Packing plants that fill woven polypropylene and jute bags need the bag mouth bound so that it neither frays nor opens in handling. They need a heavy industrial overseaming machine that binds the edge of all plies with a single-needle, two-thread overedge stitch. It stands on a sewing table. The operator has both hands on the bag, and loads, sews and cuts off many times an hour. The air is full of fibre and dust. Operators rethread often and without tools, and they oil by hand once a shift.

We expect to sell 300 machines a year at a middle price: cost matters, but a stopped packing line costs the buyer more. We are an ordinary sewing machine builder, with turning, milling, grinding, sheet-metal work, painting and assembly. Outside firms supply castings, forgings, mouldings, gears, springs, heat treatment, plating and standard parts.

| Need | Target or limit |
|---|---|
| Working speed | 1,200 stitches a minute or more |
| Stitch length | adjustable over at least 7 to 11 mm |
| Seam width, needle to edge | adjustable over at least 12 to 17 mm |
| Bag mouth under pressure | up to 14 mm thick |
| Clear opening for loading | 16 mm or more |
| Creep between top and bottom ply | 10 mm per metre of seam at most |
| Force to pierce the thickest mouth | 200 N |
| Drive from the table's motor | 10 mm V-belt, 150 mm working diameter on the machine, 15 Nm peak there |
| Plant air, if used | 6 bar, 4 mm tube |
| Mass, for two people to lift | 50 kg at most |
| Space above the table while sewing | 560 long, 300 deep, 620 mm high |
| Duty | two shifts a day |
| Safety | ISO 10821 |

**Design reasoning**

**Getting a thread round the edge**

The stitch sets the machine. With two threads, one goes down with the needle and the other must be caught below the cloth, brought round the edge and laid where the needle comes down again. A single looper would have to do all of that in one swing, round an edge up to 17 mm to the side and over 14 mm of cloth. I split the job. A looper under the plate enters the needle's loop with the second thread. An unthreaded, forked spreader then takes that thread over the edge to the needle's line.

The spreader's fork swings at 70.5 mm radius about a pivot 34 mm to the left of the needle and 25.5 mm below the plate's surface. It crosses the needle's line √(70.5² − 34²) − 25.5 = 36 mm above the plate, clear of the foot on the thickest mouth. The needle's point has to start above that, at 42 mm, and it goes 29 mm below the plate to give the looper its loop. That makes a 71 mm stroke. A 60 mm stroke to the same depth would top out at 31 mm, under the spreader.

The gaps are small. The looper's blade passes 0.2 mm behind the 3 mm needle, and a hardened guard stands 0.05 mm behind the point. Looper and spreader therefore each have a round shank with a flat and two small screws that trim the gap, and their shafts have only 0.06 mm of end play.

**One shaft, low down**

Looper, spreader, lower feed and feed lift all work in the bed. A main shaft in the arm would need a second shaft below and a timing belt or gears between them. I lay one crankshaft along the bed, 93 mm above the table, which leaves the handwheel about 11 mm clear of the table top. Five eccentrics drive the looper, the spreader and the feeds. A crank in the column sends one upright rod to the needle.

The crank turns about the long axis and the needle lever rocks about a cross axis, so the rod has a ball at each end, 185 mm apart. The lever's arms are 81.5 and 124 mm. The 200 N at the needle becomes 200 × 124 / 81.5 = 304 N in the rod, and at the 23.7 mm crank about 7.2 Nm, half of what the motor can give. On the 12 mm upper ball, in a shell 7.2 mm wide, that is 304 / (12 × 7.2) = 3.5 MPa, easy for oiled bronze. The motor's 15 Nm twists the 15 mm shaft to 23 MPa, and to about 44 MPa on the 12 mm left across the keyway.

The needle bar is 8 mm thick and weighs 0.09 kg. At 1,200 a minute, taken as a plain sine motion, it peaks near 560 m/s², or about 50 N; a 10 mm bar would need about 80 N.

The crank throw stands to the right of all the eccentrics. The shaft can then be one piece and slide in through four of them, the fifth goes on its left end, and the strap rings need no split. Each eccentric is timed by a dog-point screw in a spot in the shaft, and a second screw takes up the play.

The spreader's drive carries about 6 Nm that reverses 20 times a second, and a cross pin alone could work loose. Its two levers are pinned for timing and also gripped by split hubs. The feed levers swing less than half as far and have no split hubs.

**Two plies at one pace**

A lower dog alone drags the bottom ply and lets the top one lag under the foot. I add an upper dog, hung from its own bar, with its own eccentric. In both drives a ball stud is clamped in a slotted lever, and its radius sets the stitch. The lower dog moves about 2 × 3.5 × 52 / r: 13 mm at r = 27.5 and 5.6 mm at 65. The upper one covers nearly the same range. A bell crank worked from the needle lever makes foot and upper dog tread in turn, so one always holds the cloth.

**Opening the foot with both hands full**

A treadle and chain would do, but the operator would push against the foot spring for every bag. Air is at hand, so a 25 mm cylinder lifts foot and dog by 23 mm. Its rod slides freely for the first 2 mm, so it never drags on the foot while sewing. Both cylinders stand above the head, which the height limit allows.

A 2 mm leaf spring inside the arm loads the foot, set by a T-screw on top. A 16 mm cylinder adds an air spring on the dog's bar. At 6 bar the lift pulls 412 mm² × 0.6 = 247 N. Against it stand about 100 N of leaf load, 23 mm × 3.2 N/mm = 74 N more as it rises, and 60 N from the air spring at 3 bar. That would be 234 N before friction and weight, so the valve has to vent the air spring during the lift. That leaves 174 N to lift, with 73 N in hand. The valve comes with the table and isn't in the model yet; it needs a pedal, as both hands are on the bag.

**Frame, threading and dirt**

Base plate, bed, arm, arm cover, cloth plate, apron and handwheel are sand-cast grey iron. Three hundred a year pays for patterns. A welded frame would need stress relief and much more machining to carry the same bores. Aluminium would save mass that the limit doesn't ask for. The castings want draft, cored rooms with prints, 2 to 3 mm of stock on most machined faces, and bores that run in line from one side. The arm sits on the bed with three screws and two dowels, one in a hole and one in a slot.

For rethreading, the operator lifts a knob 6 mm and the apron swings away from the looper. The motor could then still start with fingers among the blades, so before release the apron needs a switch that holds the motor off until the apron is shut. Its kind and place are still to be worked out: the opening apron itself has to force the contact apart, even when fibre clogs it, and the knob and the looper thread leave little room beside the latch. A drip oiler feeds the needle rod. Twelve ball oilers, five felt wicks and plain oil holes serve the rest by hand. I use no seals; the base plate is the oil tray.

Most levers and rockers are C45, milled or investment-cast, with reamed bores. Ball studs and link pins are case-hardened, and their shells, most of their links and the bushes are phosphor bronze. Looper, spreader, dogs and throat plate are O1 tool steel, drilled and tapped before hardening. Face cover, finger guard and belt covers are laser-cut and bent sheet, and the belt guard is routed plywood. Needle, 6202 bearing, cylinders, oiler, spring pins, dowels and screws are bought.

**Putting it together**

Bushes, oilers and dowels go in first. The spreader's levers are pinned on their shaft, and the crankshaft is pushed through eccentrics and straps. The needle rod goes on its crank, looper, spreader, lower feed and cloth plate follow, and then the arm. After that come needle lever, bars, foot and upper feed, then needle height and the blade gaps, and last covers, cylinders, tensions and apron. The machine is turned by hand before it runs.

**Check against the brief**

- Speed: designed for 1,200 a minute; to be tested, with the spreader's overswing.
- Stitch length: met, about 6 to 13 mm on both dogs.
- Seam width: met, 10 to 19 mm.
- 14 mm mouth: room met, since the foot treads to 17.6 mm of its 24 mm travel. The stitch in that thickness is to be tested.
- Opening: met, about 18 mm between the upper teeth and the raised lower dog. The lift's force margin is to be tested.
- Creep: to be tested.
- Piercing force: met by calculation, 7.2 Nm of 15.
- Belt and air: met, 150 mm pulley for a 10 mm belt, and 4 mm push-in fittings.
- Mass: met, 40 kg.
- Space: met, about 497 × 257 × 546 mm with the apron shut.
- Rethreading without tools: the apron opens by hand. Passing the looper thread through its 70 mm tube without a threading wire is to be tested.
- Cutting off: open, as the model has no thread cutter. A fixed blade has to be added, or the buyer asked whether hand snips will do.
- Two shifts: to be tested, once the leaf spring below is changed.
- Fibre, dust and oiling once a shift: not shown. The 6202 bearing must be the sealed type, and the open joints need a full shift's run in fibre on one oiling.
- ISO 10821: missed, because the model has no switch on the apron. Finger, needle bar and belt guards are fitted. The plywood belt guard alone ends 36 mm above the table, and the belt could draw a finger in where it runs onto the pulley at about 93 mm. Two sheet covers, in front and behind, therefore box the belt in up to 115 mm, where they leave 7 mm to the pulley's rim. The rest is to be assessed.
- Price: not costed.

Some weak spots stay open. At full lift the leaf carries 174 N × 139 mm / 18.7 mm³ = 1,290 MPa, close to what hardened spring steel bears, and every lift swings it up there from 743 MPa. It would tire, so before release it must become a stack of thinner leaves, and the life of that needs a test. With no cloth in, the lower dog meets the foot and the upper dog every turn, so the foot's C45 sole must be hardened and its wear tested. Some hubs and collars pass only about 1 mm from raw cast faces, so a full casting must be dressed. The thread eyes have no hard inserts and will wear; inserts have to be added.

design.py (build123d, millimetres) builds the pieces and their assembly, and ends with product, the parts list, where each made piece names the folder of its shop programs. Part 1 of 4:

FILE: design.py
"""Single-needle, two-thread bag overseamer with air-lifted presser foot."""
from collections import namedtuple
from functools import cache
from math import acos, asin, atan2, cos, degrees, dist, radians, sin, sqrt, tan

from build123d import *


# Frame. The needle stands at x = 0, y = 0.
TOP, PLATE = 135, 7                      # cloth plate: top face, thickness
MID, ARM_HALF, ARM_WALL = 28, 46, 6      # the arm's middle plane, half width and wall
FACE, HEAD_TOP, ARM_TOP = -12.5, 394, 331.5
FRONT, BACK = MID - ARM_HALF, MID + ARM_HALF
BASE_TOP, FOOT_LOW, FOOT_TOP = 22, 26, 43
JOINT_X, JOINT_Z, JOINT_SLOPE = 226, 134, 8
FLANGE_TOP, LUG_TOP, BED_LUG = 138, 153, 147
ARM_SCREWS = [(184, MID - 34, FLANGE_TOP), (184, MID + 34, FLANGE_TOP), (276, 85, LUG_TOP)]
BED_SCREWS = [(42, -54), (24, 106), (288, 110)]
DOWEL, ARM_DOWELS, BRACKET_DOWELS = (5, 16), [(180, 10), (279, 70)], [(18, -42.5), (4.5, -58)]  # pressed into the bed
PLATE_SCREWS = [(-29, -70), (160, -21), (30, 78)]
HINGE, HINGE_PIN, HINGE_SEAT, APRON_SWING, LATCH, LATCH_SEAT, LATCH_LIFT = (-70, 138), 14, 76, 129.3, (166, -56.5), 50.5, 6
STOCK, DRAFT = 2, 1.5                    # on sand castings
PLAY, TIGHT, PIN_TIGHT, GAP = 0.04, 0.04, 0.025, 0.2  # running fit, press fits of bushes and of ground pins, end play
END = 0.03                               # end play of what must hold its place beside the needle
SHAFT, BAR, NEEDLE_BAR, CRANKSHAFT, BALL, CRANK_BALL, PIN = 12, 10, 8, 15, 12, 20, 8
STUD, NECK = 10, 6                       # from a ball's centre to its stud's shoulder; the stud's neck
CROSS_PIN, BAR_PIN, TUBE, OIL, BALL_OILER = 4, 3, 5, 3, 5
SHAFT_FLAT = 5                           # from a lever shaft's axis to the flat for its set screw
LEVER_SCREW, LOOPER_SCREW, SPREADER_SCREW, LEVER_SCREW_Z = 90, 60, 170, -22  # those screws' angles in their levers, and the first one's place along its hub

# Needle drive
CRANK_Z, CRANK_X, CRANK_THROW, NEEDLE_ROD = 93, 218, 23.7, 185
LEVER_PIVOT, LEVER_Y, LEVER_REAR, LEVER_FRONT, LEVER_BEND = (138, 283), 11.5, 81.5, 124, 176
LINK, LINK_X, NEEDLE_POINT = 24, 19, 181.5  # the last from the link's upper pin down to the point
NEEDLE, NEEDLE_OUT, NEEDLE_HELD, NEEDLE_FLAT, HOLDER = 3, 58, 12, 1.1, 15
GUARD_SEAT, LOWER_GUARD_SCREWS = 115.3, [(6.5, 43), (6.5, 53)]
HOUSING, HOUSING_X, BEARING_X, WHEEL_X = 72, 276, 297, 316
# Looper and spreader; phases are the eccentrics' angles with the crank pin at the rear
ROCK, ROCK_BALL, STRAP, LOOP_THROW, LOOP_ECCENTRIC = (91, 44), 27, 50, 8, 36
LOOPER_PIVOT, LOOPER_Y, LOOPER_R, LOOPER_ARM, LOOPER_BEND, LOOPER_SPAN = (6, 60), 3.9, 65, 31, 128, 64
LOOPER_BALL_Y, LOOPER_PIN_Y, ROCKER_EYE_Y, LOOPER_PHASE, ROCKER_ARM, ROCKER_BEND = 24, 13.8, 22, 152, 57, 184
SHANK, SHANK_FLAT, STRAP_WIDE, STRAP_SLIDE = 6, 2, 11, 1  # of looper and spreader; a strap slides so far each way as its ball swings
SPREADER_PIVOT, SPREADER_Y, SPREADER_R, SPREADER_ARM, SPREADER_BEND, SPREADER_SPAN = (-34, 109.5), -10.4, 70.5, 28, -44.7, 66
SPREADER_BALL_Y, SPREADER_PHASE, SPREADER_DRIVE, DRIVE_BEND, SPREADER_ROD, SPREADER_ROD_Y = 38, 253, 62, 92, 115.8, -19
SKEW = Rot(0, 0, 14.5)                   # the spreader's plane, about the needle: it crosses behind the looper and passes in front of the needle
BRACKET_SEAT, BRACKET_FOOT, BRACKET_SCREWS = 62, 26, [(2, -46.5), (21, -55)]
# Feeds
FEED_THROW, UPPER_THROW, FEED_ECCENTRIC, LIFT_THROW, LIFT_ECCENTRIC = 3.5, 3, 28, 1.5, 24
SETTINGS = (27.5, 65)                    # of the studs in the slotted levers, for stitches of 13 to 6
FEED_PIVOT, FEED_ROCKER, FEED_SETTING, FEED_ROD, FEED_X, FEED_BAR_X = (112, 56), 52, 37, 84, 81, -17.5
UPPER_PIVOT, UPPER_SETTING, UPPER_ROD, UPPER_X, UPPER_ARM, UPPER_LINK = (62, 226), 39, 129, 133.3, 41, 32
FEED_LEVER_X, FEED_LEVER_Z, FEED_LEVER_BALL, FEED_LEVER_SWING = -24, 253, (-17, -75), -2.4
DOG_ROWS, TOOTH_PITCH, DOG_SCREWS, UPPER_DOG_SCREWS = (-22, -14, -6, 2, 10), 5, (40, 49), [(-35.5, -102.5), (-26.5, -102.5)]
UPPER_TEETH = -117.2                     # under the feed lever's stud; they tread 2.4 below the sole and clear it by 5
THROAT, THROAT_SCREWS, SEAM = (-30, 19, -68, 74, 20), [(-5.5, -58), (-5.5, 67)], 19
# Presser
BAR_Y, DOG_BAR_X, FOOT_BAR_X, FOOT_LIFT, FOOT_BOSS, TREAD = 39, -2, 19, 24, 41, 3.6
LIFT_CYLINDER, LIFT_STROKE, LOST_MOTION, DRIVER_Z, DRIVER_EAR, DOG_BAR_TOP = (34, 52), 25, 2, 396, 11, 407
LIFT_PIN, LIFT_LINK, BELL_ARM, BELL_Z, BLOCK_FACE = (0, 20), 120, 34, 328, 13.4
LEAF, LEAF_Z, LEAF_REST, T_SCREW_X = 2, 306, (200, 298.5), 158
AIR_TOP, AIR_NOSE, AIR_PAD, AIR_SCREWS = 454, 10.5, 75, [(-3, 352), (17, 352), (7, 378)]
TONGUE_SCREWS, GUIDE_SCREWS = [(5.5, -21.5), (5.5, -15)], [(48, -54), (68, -54)]
# On the arm's front, as (x, z)
TENSIONS, TUBES, WIRE_GUIDE, CAP_PLUG = [(160, 307), (261, 251)], [(179, 319), (285, 249)], (273, 190), (77, 300)
EYELET, TAKE_UP, LUG_Y, OILER_X = (104, 308.5), (23.5, 239), -28, 260
THREAD_PIN, SPARE_POST = (276.5, 280), (251, 287.5)  # spare seats for a thread guide and a third tension
COVER_SCREWS = [(65, 386), (11, 247)]    # as (y, z)

X, Y, Z = Vector(1, 0, 0), Vector(0, 1, 0), Vector(0, 0, 1)
PITCH = {2.5: 0.45, 3: 0.5, 4: 0.7, 5: 0.8, 6: 1, 8: 1.25, 10: 1.5}
CLEAR = {2.5: 2.9, 3: 3.4, 4: 4.5, 5: 5.5, 6: 6.6, 8: 9}
JOINT = Plane((JOINT_X, MID, JOINT_Z), Y, Z.rotate(Axis.Y, -JOINT_SLOPE))
PEDESTAL = Plane((0, MID - 55, FOOT_LOW), X, (0, -124, 9))  # the bed's leaning front


# ---------------------------------------------------------------- sketches and features
def polar(centre, r, angle):
    return centre[0] + r * cos(radians(angle)), centre[1] + r * sin(radians(angle))


def heading(a, b):
    return degrees(atan2(b[1] - a[1], b[0] - a[0]))


def outline(*points):
    """A face through (x, y) or (x, y, corner radius)."""
    with BuildSketch() as s:
        Polygon(*[p[:2] for p in points], align=None)
        for p in points:
            if len(p) > 2:
                fillet(s.vertices().sort_by_distance(p[:2])[0], p[2])
    return s.face()


def rect(x0, x1, y0, y1, r=0):
    w, h = x1 - x0, y1 - y0
    with BuildSketch() as s, Locations(((x0 + x1) / 2, (y0 + y1) / 2)):
        if w == h == 2 * r:
            Circle(r)
        elif 2 * r >= min(w, h):
            SlotOverall(max(w, h), min(w, h), rotation=90 * (h > w))
        else:
            RectangleRounded(w, h, r) if r else Rectangle(w, h)
    return s.face()


def circle(centre, d):
    return Face(Wire.make_circle(d / 2, Plane(origin=(*centre[:2], 0))))


def web(a, wide_a, b, wide_b):
    """A tapered arm from a to b."""
    across = heading(a, b) + 90
    return outline(polar(a, wide_a / 2, across), polar(a, -wide_a / 2, across), polar(b, -wide_b / 2, across), polar(b, wide_b / 2, across))


def pad(face, z0, z1, plane=Plane.XY, draft=0, edge=0, mode=Mode.ADD):
    """Extrudes a face from z0 to z1, with draft and a rounded far edge."""
    way = plane.z_dir * (1 if z1 > z0 else -1)
    face = plane.offset(z0) * face
    with BuildPart() as p:
        extrude(face if face.normal_at().dot(way) > 0 else -face, abs(z1 - z0), taper=draft)
        if edge:
            fillet(p.faces().sort_by(Axis((0, 0, 0), way))[-1].edges(), edge)
    add(p.part, mode=mode)


def cut(face, z0, z1, plane=Plane.XY, draft=0):
    pad(face, z0, z1, plane, draft, mode=Mode.SUBTRACT)


def boss(angle, d, r0, r1, z=0):
    """A round boss that points away from the piece's axis."""
    pad(circle((0, 0), d), r0, r1, Plane((0, 0, z), z_dir=X.rotate(Axis.Z, angle)))


def revolved(*points):
    """A profile of (r, z) or (r, z, corner radius), revolved about z."""
    return Solid.revolve(Plane.XZ * outline(*points), 360, Axis.Z)


def spin(*points):
    add(revolved(*points))


Bore = namedtuple("Bore", "kind at along d depth sink pitch screw", defaults=(0, 0, None))
Flat = namedtuple("Flat", "kind plane box depth")


def drill(at, along, d, depth, sink=0):
    return Bore("drill", Vector(at), along, d, depth, sink)


def ream(at, along, d, depth):
    return Bore("ream", Vector(at), along, d, depth)


def tap(at, along, d, depth, pitch=0):
    return Bore("tap", Vector(at), along, d, depth, pitch=pitch or PITCH[d])


def size(screw):
    return [float(v) for v in screw.split(" M")[1].split("x")]


def bolt(at, along, depth, screw):
    """A clearance hole, with the screw that goes through it."""
    d = size(screw)[0]
    return Bore("drill", Vector(at), along, CLEAR[d], depth, 2.24 * d * screw.startswith("Countersunk"), screw=(screw, seat(at, -along)))


def grub(centre, out, shaft, outside, screw="Set screw M5x5", tip=None):
    """A tapped hole from the radius `outside` to a shaft, with its set screw; `tip` is the radius of a flat or a spot's floor that it bears on."""
    d, length = size(screw)
    hole = tap(Vector(centre) + out * outside, -out, d, round(outside - sqrt(max(shaft ** 2 - d ** 2, 0)) / 2 + 2.3 * PITCH[d], 1))
    return hole._replace(screw=(screw, seat(Vector(centre) + out * ((tip or (shaft - PLAY) / 2) + length), out)))


def oil_hole(at, along, depth):
    return drill(at, along, OIL, depth, OIL + 1.5)


def oil_way(at, along, depth):
    """The seat of a ball oiler, and the drilling from it to a bush."""
    return ream(at, along, BALL_OILER, BALL_OILER), drill(at, along, OIL, depth)


def plugged(at, along, d, depth):
    """A tapped hole that a set screw closes."""
    return tap(at, along, d, depth)._replace(screw=(f"Set screw M{d}x6", seat(at, -along)))


def across(z, angle):
    """The place of a cross pin's middle."""
    return seat(Z * z, X.rotate(Axis.Z, angle))


def pin_hole(place, outside, d=CROSS_PIN):
    return drill(spot(place, 0, 0, outside), -axis(place), d, 2 * outside + 1)


def through_slot(at, up, screw):
    return Bore("slot", Vector(at), -up, 0, 0, screw=(screw, seat(at, up)))


def facing(plane, box, depth=STOCK):
    """A milled face, open at both ends of the plane's x."""
    return Flat("face", plane, box, depth)


def pocket(plane, box, depth):
    return Flat("pocket", plane, box, depth)


def dowel_seats(a, b, along, depth):
    """A reamed hole for the dowel at a, and for the one at b a slot that points at it and takes up the error in their distance."""
    r, apart = DOWEL[0] / 2, b - a - along * along.dot(b - a)
    return ream(a, along, DOWEL[0], depth), pocket(Plane(b + along * depth, apart, -along), (-r - 0.5, r + 0.5, -r, r, r), depth)


def on_joint(at):
    return Vector(*at[:2], JOINT_Z + (at[0] - JOINT_X) * tan(radians(JOINT_SLOPE)))


def seat(at, up, x=None):
    return Plane(origin=Vector(at), x_dir=x, z_dir=up).location


def spot(place, *at):
    return (place * Pos(*at)).position


def axis(place):
    return spot(place, 0, 0, 1) - place.position


def cutter(f):
    """The room that a feature takes out of the blank."""
    if f.kind in ("face", "pocket"):
        return f.plane * Solid.extrude(rect(*f.box), Z * (f.depth + 1))
    if f.kind == "slit":
        return f.plane * Solid.extrude(rect(*f.box), Z * f.depth)
    if f.kind == "hub":
        return seat(f.at, f.along) * revolved((f.d / 2, -1), (f.d * 2, -1), (f.d * 2, f.depth), (f.d / 2, f.depth))
    if f.kind == "ball":
        return Solid.make_sphere(f.d / 2, Plane(f.at))
    core, more = {"tap": (f.d - f.pitch, 3 * f.pitch), "ream": (f.d - 0.2, 0.5)}.get(f.kind, (f.d, 0))
    mouth = [(f.sink / 2, -0.5), (f.sink / 2, 0), (f.d / 2, (f.sink - f.d) / 2)] if f.sink else [(f.d / 2, -0.5)]
    pilot = [(core / 2, f.depth), (core / 2, f.depth + more)] if more else []
    return seat(f.at, f.along) * revolved((0, -0.5), *mouth, (f.d / 2, f.depth), *pilot, (0, f.depth + more + 0.3 * core * (f.kind != "bore")))


def machined(blank, *features, threads=(), knurl=None):
    """Cuts the holes and milled faces. The piece keeps its blank and its features for the shop."""
    with BuildPart() as p:
        add(blank)
        if cutters := [cutter(f) for f in features if f.kind != "slot"]:
            add(cutters, mode=Mode.SUBTRACT)
    piece = p.part
    piece.blank, piece.features, piece.threads, piece.knurl = blank, features, threads, knurl
    return piece


def turned(points, *features, **more):
    with BuildPart() as p:
        spin(*points)
    piece = machined(p.part, *features, **more)
    piece.points = points
    return piece


def thread_end(d, tip, shoulder):
    """Profile of a male thread from its chamfered tip to the relief at its shoulder."""
    way, p = 1 if shoulder > tip else -1, PITCH[d]
    root = d / 2 - 0.7 * p
    return [(0, tip), (root, tip), (d / 2, tip + way * 0.7 * p), (d / 2, shoulder - way * 2), (root, shoulder - way * 2), (root, shoulder)]


def k_factor(r, t):
    return 0.38 if r <= t else 0.43 if r <= 3 * t else 0.5


def folded(flat, t, *bends, features=()):
    """Sheet with bends (point on the line, way to the flange, angle, inner radius)."""
    part = Solid.extrude(flat, Z * t)
    for at, way, angle, r in reversed(bends):
        allowance = radians(abs(angle)) * (r + k_factor(r, t) * t)
        start = Plane(Vector(at) - way * allowance / 2, z_dir=way)
        axis = Axis(start.origin + Z * (t + r if angle > 0 else -r), way.cross(Z))
        with BuildPart() as p:
            add(part.split(start, Keep.BOTTOM))
            for edge in p.faces().filter_by(lambda f: abs(start.to_local_coords(f.center()).Z) < 1e-6 and f.normal_at().dot(way) > 0.99):
                add(Solid.revolve(edge, abs(angle), axis if angle > 0 else axis.reverse()))
            add([flange.translate(-way * allowance).rotate(axis, angle) for flange in split(part, start.offset(allowance), mode=Mode.PRIVATE).solids()])
        part = p.solid()
    piece = machined(part, *features)
    piece.flat, piece.thickness, piece.bends = flat, t, bends
    return piece


def pierced(face, *holes):
    with BuildSketch() as s:
        add(face)
        add(holes, mode=Mode.SUBTRACT)
    return s.face()


def bent(d, *moves, features=()):
    """Wire from the origin along z, bending toward x: ("FEED", length), ("TURN", angle), ("BEND", angle, radius)."""
    at, ahead, toward, path = Vector(), Z, X, []
    for word, value, *r in moves:
        if word == "FEED":
            path.append(Edge.make_line(at, at + ahead * value))
        elif word == "TURN":
            toward = toward.rotate(Axis((0, 0, 0), ahead), value)
        else:
            centre, axis = at + toward * r[0], Axis((0, 0, 0), ahead.cross(toward))
            path.append(Edge.make_three_point_arc(*[centre - toward.rotate(axis, value * k / 2) * r[0] for k in range(3)]))
            ahead, toward = ahead.rotate(axis, value), toward.rotate(axis, value)
        at = path[-1] @ 1
    with BuildPart() as p:
        sweep(circle((0, 0), d), Wire(path))
    piece = machined(p.part, *features)
    piece.wire, piece.moves = d, moves
    return piece


# ---------------------------------------------------------------- frame castings
ARM_PLANE = Plane((0, MID, 0), X, -Y)    # x and z of the product; its normal points at the operator
SIDE = Plane.YZ
FEET = [(x, y) for x in (30, 280) for y in (MID - 78, MID + 78)]
DRAINS, BED_DRAINS = [(80, MID), (230, MID)], [(125, -6), (150, 78), (225, 100)]  # they also take the screws that hold the castings on the mill


@cache
def make_base_plate():
    with BuildPart() as p:
        plan = rect(2, 310, MID - 104, MID + 104, 18)
        pad(plan, 10, 20, draft=DRAFT, edge=3)
        pad(plan, 10, 4, draft=DRAFT, edge=5)
        for tray in (rect(11, 301, MID - 49, MID + 49, 10), rect(60, 250, MID - 95, MID + 95, 10)):  # for the oil
            cut(tray, 21, 10, draft=10)
        for foot in FEET:
            pad(circle(foot, 46), 9, BASE_TOP + STOCK, draft=5)
            pad(circle(foot, 50), 9, -STOCK, draft=5)
    return machined(p.part, *[facing(Plane((0, y, z), X, up), (0, 310, -31.5, 31.5)) for _, y in FEET[:2] for z, up in ((0, -Z), (BASE_TOP, Z))],
                    *[f for at in DRAINS for f in (drill((*at, 10), -Z, 6.6, 7), plugged((*at, 10), -Z, 8, 8.5))],
                    *[tap((*at, BASE_TOP), -Z, 8, 25) for at in BED_SCREWS],
                    *[tap((x + (-12 if y < MID else 12) * (1 if x < 100 else -1), y + (8 if y < MID else -8), 0), Z, 8, 25) for x, y in FEET])  # for bolts from under the table


def bed_core():
    """The crank's room in the pedestal, with a print at each end."""
    with BuildPart() as p:
        loft([Pos(0, 0, z) * rect(199, 275, MID - half, MID + half, 8) for z, half in ((0, 50), (112, 44), (128, 39), (172, 39))], ruled=True)
    return p.part


@cache
def bed_casting():
    under = TOP - PLATE + STOCK
    with BuildPart() as p:
        pad(outline((0, MID - 94, 10), (308, MID - 94, 10), (308, MID + 94, 10), (100, MID + 94, 8), (92, 128, 8), (-44, 128, 6), (-56, 153, 8), (-85, 153, 12), (-85, 92, 20), (-40, 62, 40), (0, 62, 10)),
            FOOT_LOW, FOOT_TOP, draft=DRAFT, edge=3)
        cut(outline((24, -42, 5), (148, -42, 5), (148, -17, 5), (77, -17, 5), (77, 5, 5), (160, 5, 5), (160, 66, 5), (24, 66, 5)), FOOT_TOP + 1, FOOT_LOW, draft=DRAFT)
        cut(rect(ROCK[0] - 9.5, ROCK[0] + 9.5, 60, 135), FOOT_TOP + 1, ROCK[1] - 9, draft=DRAFT)  # way in for the rock shaft
        cut(rect(-8, 12, -24, 6, 4), FOOT_TOP + 1, FOOT_TOP - 4, draft=DRAFT)  # room for the spreader's swing
        with BuildPart(mode=Mode.ADD):
            loft([Pos(0, 0, FOOT_LOW) * rect(169, 307, MID - 55, MID + 55, 14), Pos(0, 0, 150) * rect(172, 304, MID - 46, MID + 46, 12)])
            pad(rect(262.5, 289.5, 60, 98.5, 12), FOOT_LOW, 150, draft=DRAFT)
            split(bisect_by=JOINT.offset(STOCK), keep=Keep.BOTTOM)
        for face, top in [(rect(-8, 21, 14, 59.5, 5), 108), (rect(77.5, 104.5, -16.5, 4.5, 5), 60), (rect(77.5, 104.5, 47.5, 70, 5), 60),  # bearing posts
                          (rect(-80.5, -56, 98, 136, 5), 72), (rect(56, 80, 98, 126, 5), 72)]:
            pad(face, FOOT_LOW, top, draft=1.1, edge=3)
        for face, top in [(rect(149, 182, -32, -10, 10), under), (circle(PLATE_SCREWS[2], 22), under), (rect(-8, 31, -67, -33, 5), BRACKET_SEAT + STOCK),
                          (circle(HINGE, 27), HINGE_SEAT + STOCK)]:
            pad(face, FOOT_LOW, top, draft=DRAFT)
        for at in PLATE_SCREWS[1:]:  # lugs as high as the pedestal; the casting stands on them while its feet are milled
            pad(circle(at, 16), under - 1, BED_LUG, draft=DRAFT)
        pad(rect(0, 13, 38, 57.5, 3), 107, GUARD_SEAT + STOCK, draft=DRAFT)  # for the lower needle guard
        with BuildPart():  # a 25 degree ramp for the bolt
            add(Pos(*LATCH, LATCH_SEAT) * revolved((0, -11), (14.7, -11), (14.5, -4.5), (1.6, 1.5), (0, 1.5)))
            pad(rect(140, 190, MID - 93.6, -30), FOOT_TOP - 4, LATCH_SEAT + 2, draft=DRAFT, mode=Mode.INTERSECT)
        pad(rect(208, 256, -56, -36, 3), FOOT_TOP - 1, FOOT_TOP + 3, draft=15)  # number pad
        for x, y in FEET:
            pad(rect(x - 24, x + 25, y - 15, y + 15, 8), FOOT_LOW, BASE_TOP - STOCK, draft=5)
    return p.part

@cache
def make_bed():
    with BuildPart() as p:
        add(bed_casting())
        add(bed_core(), mode=Mode.SUBTRACT)
    end = Plane((HOUSING_X - 3, MID, CRANK_Z), Y, X)
    return machined(p.part, *[facing(Plane((*at, BASE_TOP), X, -Z), (-25, 25, -20, 20)) for at in FEET], *[drill((*at, FOOT_TOP), -Z, 6.6, 18) for at in BED_DRAINS],
                    facing(JOINT, (-64, 72, -84, 57), 6),
                    *[facing(Plane((*at, TOP - PLATE), Y, Z), (-14, 14, -10, 10), BED_LUG - TOP + PLATE) for at in PLATE_SCREWS[1:]],
                    *[facing(Plane((*at, z), Y, Z), (-u, u, -w, w)) for at, z, u, w in [(HINGE, HINGE_SEAT, 14, 14), ((11.5, -50), BRACKET_SEAT, 17, 19.5), ((6.5, 48), GUARD_SEAT, 14, 8)]],
                    pocket(end, (-HOUSING / 2, HOUSING / 2, -HOUSING / 2, HOUSING / 2, HOUSING / 2), 34),
                    *[bolt((*at, FOOT_TOP), -Z, 23, "Countersunk screw M8x35") for at in BED_SCREWS],
                    *[tap(on_joint(at) + Z * 0.5, -Z, 8, 20) for at in ARM_SCREWS], *[tap((*at, GUARD_SEAT), -Z, 4, 8) for at in LOWER_GUARD_SCREWS],
                    *[ream(on_joint(at) + Z * 0.5, -Z, DOWEL[0], 9) for at in ARM_DOWELS], *[ream((*at, BRACKET_SEAT), -Z, DOWEL[0], 8.5) for at in BRACKET_DOWELS],
                    *[tap((*at, TOP - PLATE), -Z, 5, 10) for at in PLATE_SCREWS[1:]], *[tap((*at, BRACKET_SEAT), -Z, 6, 12) for at in BRACKET_SCREWS],
                    facing(Plane((*LATCH, LATCH_SEAT), X, Z), (-7, 7, -10, 10)), drill((*LATCH, LATCH_SEAT), -Z, 8.2, 8), ream((*HINGE, HINGE_SEAT), -Z, HINGE_PIN, 24),
                    drill((OIL_HOLES[1], MID, 129), -Z, 4, 28), *[f for way in BED_OILERS for f in oil_way(*way)],
                    ream((-9, MID, CRANK_Z), X, 20, 212), ream((LOOPER_PIVOT[0], 61, LOOPER_PIVOT[1]), -Y, 16, 50),
                    ream((ROCK[0], 71, ROCK[1]), -Y, 16, 88), ream((-82, *FEED_PIVOT), X, 16, 164),
                    grub((294, MID, CRANK_Z), Y, HOUSING, 52, "Set screw M8x12"),
                    *[tap(PEDESTAL.from_local_coords(at), -PEDESTAL.z_dir, d, 8) for at, d in [(STYLE_PLATE + X * 25, 2.5), (STYLE_PLATE - X * 25, 2.5), (BED_TUBE, 4)]],
                    grub((*HINGE, HINGE_SEAT - 10), Y, HINGE_PIN, 13))


STYLE_PLATE, BED_TUBE = Vector(254, 46.5), Vector(188, 82)
OIL_HOLES = (7, 184)  # at the crankshaft's bushes
# Ball oilers for the bushes, as (mouth, way in, depth)
BED_OILERS = [((OIL_HOLES[0], 58.5, CRANK_Z), -Y, 23), *[((-7.5, y, LOOPER_PIVOT[1]), X, 8) for y in (24, 48)], *[((ROCK[0], y, 60), -Z, 10) for y in (-5.8, 58.2)],
              *[((x, FEED_PIVOT[0], 72), -Z, 10) for x in (-69, 68.8)]]
ARM_OILERS = [((LEVER_PIVOT[0], -10, ARM_TOP), -Z, 41.5), ((LEVER_PIVOT[0], 66, ARM_TOP), Vector(0, -4, -40.5).normalized(), 41.5), *[((x, 78, UPPER_PIVOT[1]), -Y, 10) for x in (-2, 22, 187)]]
OIL_WAY = seat((OILER_X, MID, 319), X.rotate(Axis.Z, 202))  # from the oiler's well to the needle rod's upper ball


def arm_core():
    """The room inside the arm, with prints at the face, the foot and the top."""
    room = outline((-45, 372), (34, 372, 8), (49, 326, 30), (249, 326, 56), (283, 267, 74), (297, 140, 30), (297, 90), (202, 90), (202, 140, 30), (207, 200, 30), (207, 265, 52), (52, 265, 32), (31, 242, 8), (-45, 242))
    oil_rib = rect(LEVER_PIVOT[0] - 7, LEVER_PIVOT[0] + 7, LEVER_PIVOT[1], ARM_TOP, 3)  # round the oil ways to the needle lever's bushes
    dowel_pad = rect(ARM_DOWELS[1][0] - 10, ARM_DOWELS[1][0] + 10, JOINT_Z, LUG_TOP + 6, 4)
    with BuildPart() as p:
        for side in (1, -1):
            pad(room, 0, side * (ARM_HALF - ARM_WALL), ARM_PLANE, DRAFT, 6)
            for x0, x1 in ((118, 148), (170, 230)):
                pad(rect(x0, x1, 315, 360, 3), 0, side * 27, ARM_PLANE, DRAFT)
        for face, y0, y1 in [(circle(LEVER_PIVOT, 30), FRONT, -2), (circle(LEVER_PIVOT, 30), BACK, 54), (circle(LEAF_REST, 20), BACK, 58),
                             (rect(-50, 12, 230, 254, 4), FRONT, 18), (rect(146, 172, 318, 340, 4), BACK, MID - 2), *[(circle(at, 16), FRONT, -5) for at in TENSIONS],
                             (circle(TUBES[1], 16), FRONT, -4), (oil_rib, FRONT, -4), (oil_rib, BACK, 57), (dowel_pad, BACK, ARM_DOWELS[1][1] - 9)]:
            cut(face, MID - y0, MID - y1, ARM_PLANE, 3)
    return p.part


def trim(at, inward):
    """Ends the arm's casting at a face that has draft both ways from the parting."""
    for way in (1, -1):
        add(Plane(at, z_dir=inward + Y * 0.02 * way) * Solid.extrude(rect(-600, 600, -600, 600), Z * -200), mode=Mode.SUBTRACT)


@cache
def arm_casting():
    side = outline((FACE - 18, HEAD_TOP + STOCK), (35, HEAD_TOP + STOCK, 16), (55, ARM_TOP + STOCK, 24), (253, ARM_TOP + STOCK, 62), (290, 268, 80), (305, 140, 30), (305, 100), (196, 100), (196, 140, 30),
                   (201, 200, 30), (201, 260, 46), (55, 260, 26), (32, 234, 10), (FACE - 18, 234))
    with BuildPart() as p:
        for way in (1, -1):
            pad(side, 0, way * ARM_HALF, ARM_PLANE, DRAFT, 12)
            pad(rect(171, 215, 110, FLANGE_TOP + STOCK, 4), 0, way * (ARM_HALF - 0.5), ARM_PLANE, DRAFT, 2)
        for face, y in [(circle(LEVER_PIVOT, 32), LUG_Y), (circle(LEVER_PIVOT, 32), BACK + 4), (circle(LEAF_REST, 20), BACK + 4),
                        (rect(-30, 26, 342, 386, 4), AIR_PAD + STOCK), (rect(-30, 33, 208, 250, 6), 78), (rect(176, 216, 207, 268, 15), 78), (rect(264, 290, 125, LUG_TOP + STOCK, 4), 96),
                        (rect(-30, 32, 202, 240, 6), 53), (rect(-30, 32, 202, 240, 6), 24), (circle(THREAD_PIN, 17), FRONT - 1), (circle(TUBES[1], 17), FRONT - 1),
                        *[(rect(x - 9, x + 9, z - 8, z + 8, 4), LUG_Y - 8) for x, z in (EYELET, TAKE_UP)]]:
            pad(face, 0, MID - y, ARM_PLANE, 1.1, 2)
        with BuildPart():
            pad(circle((OILER_X, MID), 38), 290, HEAD_TOP)
            trim((OILER_X, MID, ARM_TOP + 3), -Z)
        trim(JOINT.offset(-3).origin, JOINT.z_dir)
        trim((FACE - 3, MID, 0), X)
    return p.part


@cache
def make_arm():
    with BuildPart() as p:
        add(arm_casting())
        add(arm_core(), mode=Mode.SUBTRACT)
    fore, aft = lambda y: Plane((0, y, 0), X, -Y), lambda y: Plane((0, y, 0), -X, Y)
    return machined(p.part, facing(Plane(JOINT.origin, Y, -JOINT.z_dir), (-50, 72, -60, 84), 3),
                    facing(Plane((FACE, 0, 0), Z, -X), (198, 400, -22, 82), 3), pocket(Plane((-4, 0, 0), Z, -X), (276, 372, -22, -8, 4), 8.5),
                    facing(Plane((0, 0, HEAD_TOP), Y, Z), (-20, 76, -44, 20), 3), facing(Plane((0, 0, ARM_TOP), Y, Z), (-20, 76, -282, -72), 3),
                    pocket(fore(4), (160, 195.5, FLANGE_TOP, FLANGE_TOP + 10, 4), 22),
                    facing(Plane.XY.offset(340), (-16, 28, AIR_PAD, AIR_PAD + 20), 47), pocket(aft(52), (-195.5, -160, FLANGE_TOP, FLANGE_TOP + 10, 4), 22), pocket(aft(76), (-300, -254, LUG_TOP, LUG_TOP + 10, 4), 20),
                    *[bolt(at, -Z, 18, "Cap screw M8x25") for at in ARM_SCREWS], ream((OIL_HOLES[1], MID, 126), Z, 20, 15),
                    *dowel_seats(*[on_joint(at) - Z * 0.5 for at in ARM_DOWELS], Z, 9), *[f for way in ARM_OILERS for f in oil_way(*way)],
                    ream((0, 0, HEAD_TOP), -Z, 12, 164), drill((0, 0, 234), Z, HOLDER + 1, 10), *[ream((x, BAR_Y, HEAD_TOP), -Z, 14, 192.5) for x in (DOG_BAR_X, FOOT_BAR_X)],
                    tap((T_SCREW_X, BAR_Y, ARM_TOP), -Z, 6, 15), tap((OILER_X, MID, ARM_TOP), -Z, 10, 12, 1),
                    drill(spot(OIL_WAY, 0, 0, -19), axis(OIL_WAY), TUBE + 0.1, 48), plugged(spot(OIL_WAY, 0, 0, -19), axis(OIL_WAY), 6, 8),
                    ream((LEVER_PIVOT[0], LUG_Y, LEVER_PIVOT[1]), Y, 20, 5), ream((LEVER_PIVOT[0], BACK + 4, LEVER_PIVOT[1]), -Y, 16, 101),
                    ream((LEAF_REST[0], BACK + 4, LEAF_REST[1]), -Y, PIN, 22), ream((CAP_PLUG[0], FRONT, CAP_PLUG[1]), Y, 20, 8),
                    ream((FACE, *UPPER_PIVOT), X, 16, 212), *[tap((FACE, y, z), X, 4, 8) for y, z in COVER_SCREWS], *[tap((x, AIR_PAD, z), -Y, 5, 9) for x, z in AIR_SCREWS],
                    *[tap((x, FRONT, z), Y, 6, 15) for x, z in TENSIONS], tap((SPARE_POST[0], FRONT, SPARE_POST[1]), Y, 6, 8)._replace(sink=11),
                    *[tap((x, FRONT - 1, z), Y, 4, 9) for x, z in (*TUBES, WIRE_GUIDE)],
                    *[drill((x, FRONT - 1, z), Y, d, deep) for x, z, d, deep in [(*THREAD_PIN, 5, 48), (261, 277.5, 3, 8), (134, 320, 3, 8), (228, 320, 5, 14), (250, 325, 4, 32)]],
                    *[drill((x, BACK, z), -Y, d, 48) for (x, z), d in ((CAP_PLUG, 8), (THREAD_PIN, 5))],  # for the screws that hold the casting on the mill
                    *[f for (x, z), d in ((EYELET, 5), (TAKE_UP, 6)) for f in (ream((x, LUG_Y, z + 8), -Z, d, 18), grub((x, LUG_Y, z), -Y, d, 8, "Set screw M4x5"))])


@cache
def make_cloth_plate():
    low, (x0, x1, y0, y1, r) = TOP - PLATE, THROAT
    with BuildPart() as p:
        pad(outline((-38, -80, 8), (70, -80, 30), (169, -42, 3), (169, 91, 8), (45, 91, 12), (45, 150, 12), (-47, 150, 4), (-47, 118, 20), (-38, 82, 30)), TOP + STOCK, low - STOCK, draft=DRAFT)
        for window in (outline((-27, -48, 3), (15, -48, 3), (15, -22, 3), (84, -22, 6), (60, 22, 6), (15, 22, 3), (15, 62, 3), (-27, 62, 3)), rect(106, 152, -12, 52, 6)):
            cut(window, low - STOCK, TOP + STOCK, draft=DRAFT)
    return machined(p.part, facing(Plane((0, 0, low), X, -Z), (-50, 172, -152, 82)), facing(Plane.XY.offset(TOP), (-50, 172, -82, 152)),
                    pocket(Plane.XY.offset(TOP - 3), (x0 - GAP, x1 + GAP, y0 - GAP, y1 + GAP, r), 3),
                    *[bolt((*at, TOP), -Z, 8, "Countersunk screw M5x14") for at in PLATE_SCREWS], *[tap((*at, TOP - 3), -Z, 4, 6) for at in THROAT_SCREWS], *[tap((*at, TOP), -Z, 5, 9) for at in GUIDE_SCREWS])


APRON_PARTING, KNOB_Z, BOLT_TOP = 130, 66, 36


@cache
def make_apron():
    top = outline((-114, -104, 16), (178, -104, 8), (178, -40.3, 7), (70.3, -81.6, 31.6), (-39.6, -81.6, 9.6), (-39.6, 81.8, 28.4), (-48.6, 117.8, 21.6), (-48.6, 150, 8), (-114, 150, 10))  # 1.6 from the cloth plate
    with BuildPart() as p:
        pad(top, APRON_PARTING, TOP, draft=1.1, edge=3)
        pad(top, APRON_PARTING, TOP - 8.5, draft=1.1)
        pad(outline((-77, -104, 10), (178, -104, 8), (178, -52, 2), (171, -52, 2), (171, -97, 3), (-70, -97, 3), (-70, 138), (-77, 138)), APRON_PARTING, 56, draft=1.1)
        cut(outline((-54, 50), (-34, 80, 3), (0, 60, 20), (84, 57, 5), (98, 77, 8), (150, 77), (150, 50)), -80, -60, SIDE)
        pad(circle(HINGE, 23), APRON_PARTING, HINGE_SEAT - STOCK, draft=1.1)
        pad(circle(LATCH, 21), APRON_PARTING, LATCH_SEAT - STOCK, draft=1.1)
    return machined(p.part, facing(Plane((0, HINGE[1] - 13, HINGE_SEAT + GAP), X, Y), (-84, -56, 0, 12), 26),
                    facing(Plane((LATCH[0] - 12, 0, LATCH_SEAT + GAP), Y, X), (LATCH[1] - 12, LATCH[1] + 12, -12, 0), 24),
                    ream((*HINGE, TOP), -Z, HINGE_PIN, 61)._replace(sink=HINGE_PIN + 5), ream((*LATCH, LATCH_SEAT + GAP), Z, PIN, 73),
                    pocket(Plane((LATCH[0] + 2, LATCH[1], KNOB_Z), Z, X), (-2.6, LATCH_LIFT + 2.6, -2.6, 2.6, 2.6), 10))


@cache
def make_arm_cover():
    with BuildPart() as p:
        pad(rect(76, 236, MID - 34, MID + 34, 12), -STOCK, 7, draft=12, edge=5)
        pad(circle((T_SCREW_X, BAR_Y), 30), 5, 11.5, draft=35)
        for x in (137, 203):
            pad(circle((x, MID + 16), 24 if x > T_SCREW_X else 20), 5, 9, draft=20)
    return machined(p.part, facing(Plane((0, MID, 0), X, -Z), (74, 238, -36, 36)), drill((T_SCREW_X, BAR_Y, 11.5), -Z, CLEAR[6], 13))


WHEEL_PARTING, WHEEL_WIDE, PULLEY = 16, 45, 78
WHEEL_CROWN = [(PULLEY, 16), (82, 28), (72, WHEEL_WIDE)]


@cache
def make_handwheel():
    with BuildPart() as casting:
        back = WHEEL_WIDE + STOCK
        spin((0, -STOCK), (17, -STOCK), (18, 10, 3), (58, 10, 4), (61, -STOCK), (81, -STOCK), (85, WHEEL_PARTING), (84, back), (63, back), (56, 22, 6), (18, 22, 4), (17, back), (0, back))
    with BuildSketch() as s:  # groove for a 10 mm V-belt at 150 working diameter
        with BuildLine():
            Polyline(WHEEL_CROWN[2], (0, WHEEL_WIDE), (0, 0), (PULLEY - 1, 0), (PULLEY, 1), (PULLEY, 5), (67, 8.5), (67, 11.5), (PULLEY, 15), WHEEL_CROWN[0])
            ThreePointArc(*WHEEL_CROWN)
        make_face()
    with BuildPart() as p:
        add(Solid.revolve(Plane.XZ * s.face(), 360, Axis.Z))
        add(casting.part, mode=Mode.INTERSECT)
        cut(rect(0, 9.8, -2.5, 2.5), -1, WHEEL_WIDE)  # keyway for a DIN 6885 key 5 x 5
    piece = machined(p.part, ream((0, 0, 0), Z, CRANKSHAFT, WHEEL_WIDE + 3))
    piece.casting = casting.part
    return piece


PLY, GUARD_SCREWS = 18, [(59, -80), (59, 80)]  # the holes take the table's wood screws


@cache
def make_belt_guard():
    """One of two layers of plywood."""
    with BuildPart() as p:
        pad(outline((0, -92, 5), (70, -92, 5), (70, 92, 5), (0, 92, 5), (0, 78, 2), (26, 78, 8), (26, 66, 4), (52, 66, 14), (52, -66, 14), (26, -66, 4), (26, -78, 8), (0, -78, 2)), 0, PLY)
    return machined(p.part, *[drill((*at, PLY), -Z, 5.5, PLY + 0.5, 10) for at in GUARD_SCREWS])


COVER, COVER_TOP = 2, 115                # sheet; height above the table, past the point where the belt runs onto the pulley


@cache
def make_belt_cover():
    """Flat: x runs along the machine from the wheel's middle, y is the height. The holes in its foot take the table's wood screws."""
    drop = COVER * (2 - radians(45) * (1 + k_factor(COVER, COVER)))  # from a bend line to the flange's outside
    line, top = WHEEL_WIDE / 2 + 3 + COVER - drop, COVER_TOP - drop
    flat = outline((-22, -16.3, 3), (22, -16.3, 3), (22, 38), (73.8, 38, 5), (73.8, 110, 5), (22, 110), (22, 123.8, 2),
                   (-22, 123.8, 2), (-22, 110), (-73.8, 110, 5), (-73.8, 38, 5), (-22, 38))
    return folded(flat, COVER, ((line, 0), X, -90, COVER), ((-line, 0), -X, -90, COVER), ((0, top), Y, -90, COVER), ((0, drop), -Y, 90, COVER),
                  features=[drill((x, COVER, 12), -Y, 5.5, COVER + 0.5) for x in (-14, 14)])


# ---------------------------------------------------------------- main drive
KEY_X = (WHEEL_X + 2, WHEEL_X + 27)
CRANK_END, SPOT, SPOT_Z = WHEEL_X + WHEEL_WIDE - 1, 2, -6
JOURNALS = [(CRANKSHAFT - PLAY, -36, CRANK_X - 17), (CRANKSHAFT + 0.01, BEARING_X, BEARING_X + 11), (CRANKSHAFT - 0.02, BEARING_X + 11, CRANK_END)]


@cache
def make_crankshaft():
    # Along z, with the ball-shaped crank pin toward x
    with BuildPart() as p:
        for d, z0, z1 in (*JOURNALS, (20, CRANK_X + 17, BEARING_X)):
            pad(circle((0, 0), d), z0, z1)
        for side in (1, -1):
            pad(outline((CRANK_THROW + 11, -10, 9), (CRANK_THROW + 11, 10, 9), (2, 13, 20), (-14, 32, 4), (-33, 14, 20), (-33, -14, 20), (-14, -32, 4), (2, -13, 20)), CRANK_X + 9 * side, CRANK_X + 17 * side)
        pad(circle((CRANK_THROW, 0), 14), CRANK_X - 9, CRANK_X + 9)
        with Locations((CRANK_THROW, 0, CRANK_X)):
            Sphere((CRANK_BALL - 0.06) / 2)
    spots = [CRANK_AT.inverse() * place * seat((CRANKSHAFT / 2 - throw, 0, SPOT_Z), -X) for place, throw in ECCENTRICS]  # they time the eccentrics
    return machined(p.part, pocket(Plane((4.5, 0, 0), Z, X), (*KEY_X, -2.5, 2.5, 2.5), 3.5), tap((0, 0, CRANK_END), -Z, 6, 16), *[drill(at.position, axis(at), 3.6, SPOT) for at in spots])


@cache
def make_bush(bore, outside, length, oiled=False):
    """An upright bush has no oil hole: the oil runs down its bar into the countersink."""
    r = (outside + TIGHT) / 2
    return turned([(0, 0), (r - 0.4, 0), (r, 0.7), (r, length - 0.7), (r - 0.4, length), (0, length)], *[drill((0, r, length / 2), -Y, OIL, 4)] * oiled,
                  ream((0, 0, length), -Z, bore + 0.02, length + 1)._replace(sink=bore + 1.2))  # pressing it in closes the bore by 0.02


def make_shaft(d, length, *features):
    r = (d - PLAY) / 2
    return turned([(0, 0), (r - 0.4, 0), (r, 1), (r, length - 1), (r - 0.4, length), (0, length)], *features)


def screw_flat(z):
    """On a lever shaft, toward x."""
    return facing(Plane((SHAFT_FLAT, 0, z), Y, X), (-4, 4, -4, 4), SHAFT / 2 - SHAFT_FLAT)


def make_pin(d, pressed, running, head=0, *features, tight=PIN_TIGHT):
    # Pressed in below z = 0; a link or lever turns on the rest
    a, b = (d + tight) / 2, (d - PLAY) / 2
    end = [(b, running), (head / 2, running), (head / 2, running + 2), (head / 2 - 0.4, running + 2.4), (0, running + 2.4)] if head else [(b, running - 0.4), (b - 0.4, running), (0, running)]
    return turned([(0, -pressed), (a - 0.25, -pressed), (a, 0.6 - pressed), (a, -0.5), (b, 0), *end], *features)


RING_SCREWS = [polar((0, 0), 24, a) for a in (90, 210, 330)]


@cache
def make_bearing_housing():
    r, length = (HOUSING - PLAY) / 2, BEARING_X + 11 - HOUSING_X  # seat for a 6202 bearing
    return turned([(15, 0), (r - 1, 0), (r, 1), (r, length - 1), (r - 1, length), (17.5, length), (17.5, length - 11), (15, length - 11)], *[tap((*at, length), -Z, 4, 9) for at in RING_SCREWS])


@cache
def make_bearing_ring():
    return folded(pierced(circle((0, 0), 60), circle((0, 0), 30)), 2, features=[bolt((*at, 2), -Z, 3, "Button screw M4x8") for at in RING_SCREWS])


@cache
def make_sleeve(bore, outside, length):
    r = outside / 2
    return turned([(0, 0), (r - 0.3, 0), (r, 0.3), (r, length - 0.3), (r - 0.3, length), (0, length)], drill((0, 0, length), -Z, bore, length + 1))


@cache
def make_end_washer():
    return folded(circle((0, 0), 28), 5, features=[bolt((0, 0, 5), -Z, 6, "Countersunk screw M6x20")])


DISC_SCREWS = [(7, 8), (7, -8)]

@cache
def make_eccentric(d, throw, wide, disc=False, rim=0):
    # About the journal's centre, which runs from z = 0 to `wide`; the hub lies below, and a disc or a rim above
    # A spot screw in the crankshaft gives its place and its timing, and a set screw takes up the play
    r, flange, shaft = (d - PLAY) / 2, d / 2 + (3 if disc or rim else 1), Vector(-throw, 0, SPOT_Z)
    end = [(r, wide), (flange, wide), (flange, wide + rim - 0.5), (flange - 0.5, wide + rim)] if rim else [(r, wide - 0.4), (r - 0.4, wide)]
    hub = [Bore("hub", Vector(-throw, 0, -11), Z, 25, 9.5)] * disc  # turned true with the shaft, to let the looper by
    return turned([(0, -11), (flange - 0.5, -11), (flange, -10.5), (flange, 0), (r, 0), *end, (0, wide + rim)], *hub, ream((-throw, 0, wide + rim), -Z, CRANKSHAFT, wide + rim + 12),
                  grub(shaft, X, CRANKSHAFT, 12.5 if disc else flange + throw, "Spot screw M5x8", CRANKSHAFT / 2 - SPOT), grub(shaft, Y, CRANKSHAFT, 12.5 if disc else flange),
                  *[tap((*at, wide), -Z, 3, 7) for at in DISC_SCREWS * disc])


@cache
def make_guide_disc():
    return folded(pierced(circle((0, 0), LOOP_ECCENTRIC + 8), circle((-LOOP_THROW, 0), 16)), 3, features=[bolt((*at, 3), -Z, 4, "Countersunk screw M3x8") for at in DISC_SCREWS])


@cache
def make_collar(bore):
    r = bore / 2 + 5
    return turned([(0, 0), (r - 0.5, 0), (r, 0.5), (r, 9.5), (r - 0.5, 10), (0, 10)], ream((0, 0, 10), -Z, bore, 11), grub((0, 0, 5), X, bore, r))

# ---------------------------------------------------------------- ball joints and rods
HEAD_SHANK, BIG_SHANK, STRAP_SHANK, ROD_SCREWED, FORK_SHEET = 32, 34, 36, 10, 1.5
SHELLS = {BALL: (7.2, 8.7, 3, 6), CRANK_BALL: (12, 13.2, 4, 7)}  # width, screw offset, screw size, ear height


def socketed(piece, top):
    """Broaches the 4 mm hole at the height `top` to a hexagon socket."""
    with BuildPart() as p:
        add(piece)
        cut(hexagon(4), top - 3, top + 1)
    piece.wrapped = p.part.wrapped
    return piece


@cache
def make_ball_stud(thread):
    """The ball's centre is the origin; a hexagon socket in the ball drives it."""
    with BuildPart() as p:
        Sphere((BALL - 0.06) / 2)
        split(bisect_by=Plane.XY.offset(4.6), keep=Keep.BOTTOM)
        spin(*thread_end(6, -STUD - thread, -STUD), (5.5, -STUD), (5.5, 2.5 - STUD), (NECK / 2, 2.5 - STUD, 0.75), (NECK / 2, 0), (0, 0))
    return socketed(machined(p.part, drill((0, 0, 4.6), -Z, 4, 4), threads=[(6, -STUD - thread, -STUD - 2)]), 4.6)


def shell(ball, z, way):
    """Half a ball shell whose split lies at z and looks along `way`; gives the features that machine it."""
    wide, off, d, ear = SHELLS[ball]
    pad(rect(-off - d + 0.2, off + d - 0.2, -wide / 2, wide / 2, 2.5), z + way, z - way * ear)
    pad(rect(d + 0.2 - off, off - d - 0.2, *sorted((z - way * 2, z - way * (ball / 2 + 3))), 2), -wide / 2, wide / 2, Plane.XZ)
    return facing(Plane((0, 0, z), X, Z * way), (-off - d, off + d, -8, 8), 1), Bore("ball", Z * z, -Z * way, ball, ball / 2)


def shell_taps(ball, z, way):
    _, off, d, ear = SHELLS[ball]
    return [tap((x, 0, z), -Z * way, d, ear + 2 * PITCH[d]) for x in (-off, off)]


@cache
def make_shell_cap(ball):
    _, off, d, ear = SHELLS[ball]
    with BuildPart() as p:
        features = shell(ball, 0, -1)
    return machined(p.part, *features, *[bolt((x, 0, ear), -Z, ear + 1, f"Cap screw M{d}x12") for x in (-off, off)], drill((0, 0, ball / 2 + 3), -Z, 2, 4, 3.5))


@cache
def make_guide_fork():
    # Under the screws of the needle rod's upper cap; its prongs straddle the needle lever, so that the rod can't roll
    _, off, d, _ = SHELLS[BALL]
    half = [(12.5, 9, 3), (12.5, -23, 2), (7.2, -23, 1), (7.2, -5), (5.8, -3), (5.8, 4.5, 0.5)]
    return folded(outline(*half, *[(-x, *rest) for x, *rest in reversed(half)]), FORK_SHEET, ((0, -11), -Y, -90, 1.5),
                  features=[bolt((x, 0, FORK_SHEET), -Z, 2, f"Cap screw M{d}x14") for x in (-off, off)])


@cache
def make_rod_head(ball, shank):
    with BuildPart() as p:
        features = shell(ball, 0, 1)
        spin((0, -ball / 2 - 1), (3.5, -ball / 2 - 1), (3.5, -ball / 2 - 2.5), (6.5, -ball / 2 - 8), (6.5, -shank), (0, -shank))
    oil = [drill((0, 6.5, 14 - shank), -Y, OIL, 14), drill((0, 0, 0), -Z, 2, ball)] * (ball == CRANK_BALL)  # catches what runs down the needle rod
    return machined(p.part, *features, *shell_taps(ball, 0, 1), tap((0, 0, -shank), Z, 8, ROD_SCREWED + 2), *oil)


@cache
def make_ball_link():
    with BuildPart() as p:
        features = shell(BALL, 0, 1) + shell(BALL, -UPPER_LINK, -1)
        pad(rect(-4.5, 4.5, -3, 3, 2), -8, 8 - UPPER_LINK)
    return machined(p.part, *features, *shell_taps(BALL, 0, 1), *shell_taps(BALL, -UPPER_LINK, -1))


@cache
def make_rod(length):
    end = ROD_SCREWED + 9
    return turned([(0, 0), (3.1, 0), (4, 0.9), (4, length - 0.9), (3.1, length), (0, length)], threads=[(8, 0, min(end, length / 2)), (8, length, max(length - end, length / 2))])


FEED_WICK, LOOPER_WICK = Rot(0, 0, 55) * seat(X * (FEED_ECCENTRIC / 2 + 5), X), seat(Z * -(STRAP + LOOP_ECCENTRIC / 2 + 5), -Z)


@cache
def make_feed_strap():
    with BuildPart() as p:
        pad(circle((0, 0), FEED_ECCENTRIC + 10), -5, 5)
        cut(circle((0, 0), FEED_ECCENTRIC - 0.8), -5, 5)
        add(Plane.YZ * Solid.make_cone(4.5, 6.5, 6, Plane.XY.offset(17)))
        boss(0, 13, 23, STRAP_SHANK + 1)
        pad(circle((0, 0), 2 * STRAP_SHANK + 10), -5.5, 5.5, mode=Mode.INTERSECT)  # the boss's flat sides let the guide disc by
    return machined(p.part, facing(SIDE.offset(STRAP_SHANK), (-7, 7, -8, 8), 1), Bore("bore", Z * 5, -Z, FEED_ECCENTRIC, 11), tap((STRAP_SHANK, 0, 0), -X, 8, ROD_SCREWED + 2),
                    oil_hole(FEED_WICK.position, -axis(FEED_WICK), 6))


@cache
def make_looper_strap():
    # About the rocker's ball, which it holds in a split shell. The ring is one piece
    ring, half = Plane((0, 0, -STRAP), X, Y), STRAP_WIDE / 2
    with BuildPart() as p:
        features = shell(BALL, 0, 1)
        pad(circle((0, 0), LOOP_ECCENTRIC + 10), -half, half, ring)
        pad(web((0, 0), 20, (0, 8 - STRAP), 9), -3.5, 3.5, ring)
        cut(circle((0, 0), LOOP_ECCENTRIC - 0.8), -half, half, ring)
    return machined(p.part, *features, *shell_taps(BALL, 0, 1), Bore("bore", Vector(0, half, -STRAP), -Y, LOOP_ECCENTRIC, STRAP_WIDE + 1), oil_hole(LOOPER_WICK.position, Z, 6))


# ---------------------------------------------------------------- levers: each turns about its z
O = (0, 0)


def hub(z0, z1, d=22):
    pad(circle(O, d), z0, z1, edge=1)


def arm(tip, z0, z1, eye=15, root=16):
    pad(web(O, root, tip, eye - 5), z0 + 0.5, z1 - 0.5)
    pad(circle(tip, eye), z0, z1)


def clamped(z0, z1, angle, z, d=SHAFT, outside=11, tip=None):
    """The hub's reamed bore and its set screw, which is smaller in a thin or narrow hub."""
    small = outside - d / 2 < 5 or z1 - z0 < 10
    return ream((0, 0, z1), -Z, d, z1 - z0 + 1), grub((0, 0, z), X.rotate(Axis.Z, angle), d, outside, f"Set screw M{5 - small}x5", tip)


def shank_seat(angle, mouth):
    """The seat of the looper or the spreader. Two screws bear on the shank's flat, one each side of its middle, and trim the blade's gap to the needle."""
    out = X.rotate(Axis.Z, angle)
    return ream(out * mouth, -out, SHANK, 14.5), *[grub(out * (mouth - r) + Z * z, Z.cross(out), SHANK, 8, "Set screw M4x5", SHANK_FLAT) for r, z in ((4, 0.8), (10.5, -0.8))]


def shank(mouth):
    pad(circle(O, SHANK - PLAY) - rect(SHANK_FLAT, 4, -4, 4), mouth - 14, mouth, SIDE)


ROCKER_PIN, DRIVE_PIN, SLOTTED_PIN, FEED_PIN, UPPER_PIN = across(0, 90), across(7, 90), across(14, 50), across(0, 270), across(16, 270)


def pinned(z0, z1, pin, outside=11):
    """The reamed bore and the cross pin's hole of a hub that carries torque."""
    return ream((0, 0, z1), -Z, SHAFT, z1 - z0 + 1), pin_hole(pin, outside)


CLAMP_HALF, CLAMP_END, CLAMP_SCREW, SLIT = 10, 18, 11.5, 1.5  # of a split hub's lug


def split_lug(z0, z1, angle):
    """A slit lug whose screw draws the hub tight on its shaft, against a torque that reverses; gives the features that machine it."""
    out, up = X.rotate(Axis.Z, angle), Y.rotate(Axis.Z, angle)
    pad(Rot(0, 0, angle) * rect(0, CLAMP_END, -CLAMP_HALF, CLAMP_HALF, 2), z0 + 1, z1 - 1)
    middle = out * CLAMP_SCREW + Z * (z0 + z1) / 2
    return (bolt(middle + up * CLAMP_HALF, -up, CLAMP_HALF, "Cap screw M6x18"), tap(middle - up * CLAMP_HALF, up, 6, CLAMP_HALF + 2.5),
            Flat("slit", Plane(up * -SLIT / 2, Z, up), (z0 - 1, z1 + 1, SHAFT / 2 - 1, CLAMP_END + 1), SLIT))


NEEDLE_STUD = Pos(LEVER_REAR, 0, 0) * Rot(0, 0, 4) * Rot(0, 90, 0)  # it leans as far each way in its shell


@cache
def make_needle_lever():
    tip = polar(O, LEVER_FRONT, LEVER_BEND)
    with BuildPart() as p:
        hub(-38.3, 9.3)
        pad(outline((0, -8), (0, 8), (-92, 11.2, 60), polar(tip, 4.5, 90), polar(tip, 4.5, 270), (-80, 1.8, 60)), -4, 4)  # waisted where it swings past the arm's cast walls
        pad(circle(tip, 14), -4, 4.5)
        pad(outline((0, -7), (36, 0, 20), (56, -5), (66, -5), (66, 3), (36, 14, 20), (0, 10)), -4, 4)
        pad(web(O, 14, LIFT_PIN, 12), -3.5, 3.5)
        add(NEEDLE_STUD * revolved((0, -30), (2.5, -30), (6, -21), (6, -STUD), (0, -STUD)))
        pad(circle(LIFT_PIN, 15), -4.5, 4.5)
    return machined(p.part, *clamped(-38.3, 9.3, LEVER_SCREW, LEVER_SCREW_Z, tip=SHAFT_FLAT), *[ream((*at, 4.5), -Z, PIN, 10) for at in (tip, LIFT_PIN)], tap(spot(NEEDLE_STUD, 0, 0, -STUD), -axis(NEEDLE_STUD), 6, 10))


@cache
def make_link():
    with BuildPart() as p:
        pad(web(O, 9, (LINK, 0), 9), 0.8, 6.8)
        for x in (0, LINK):
            pad(circle((x, 0), 13), 0, 7.6)
    return machined(p.part, *[ream((x, 0, 7.6), -Z, PIN, 9) for x in (0, LINK)], drill((-6.5, 0, 3.8), X, 2, 4), drill((LINK + 6.5, 0, 3.8), -X, 2, 4))


@cache
def make_bar_connection():
    # Clamps the needle bar; its long arm carries the thread's take-up eye
    with BuildPart() as p:
        pad(outline((-11, 6.5, 2), (7, 6.5, 3), (7, -1, 1), (LINK_X + 7, -1), (LINK_X + 7, -10), (-11, -10)), -7, 7)
        pad(rect(-35, -8, -4, 4, 3), -11, -6, SIDE)
    return machined(p.part, ream((0, 0, 7), -Z, NEEDLE_BAR, 15), grub((0, 0, 0), -X, NEEDLE_BAR, 11), ream((LINK_X, -1, 0), -Y, PIN, 10), drill((-11, -30, 0), X, 3, 6, 4.6), drill((-6, -30, 0), -X, 3, 2, 4.6))


@cache
def make_needle_bar():
    return make_shaft(NEEDLE_BAR, 230, ream((0, 0, 0), Z, NEEDLE, NEEDLE_HELD), drill((NEEDLE_BAR / 2, 0, 4), -X, 4.1, 3.3))
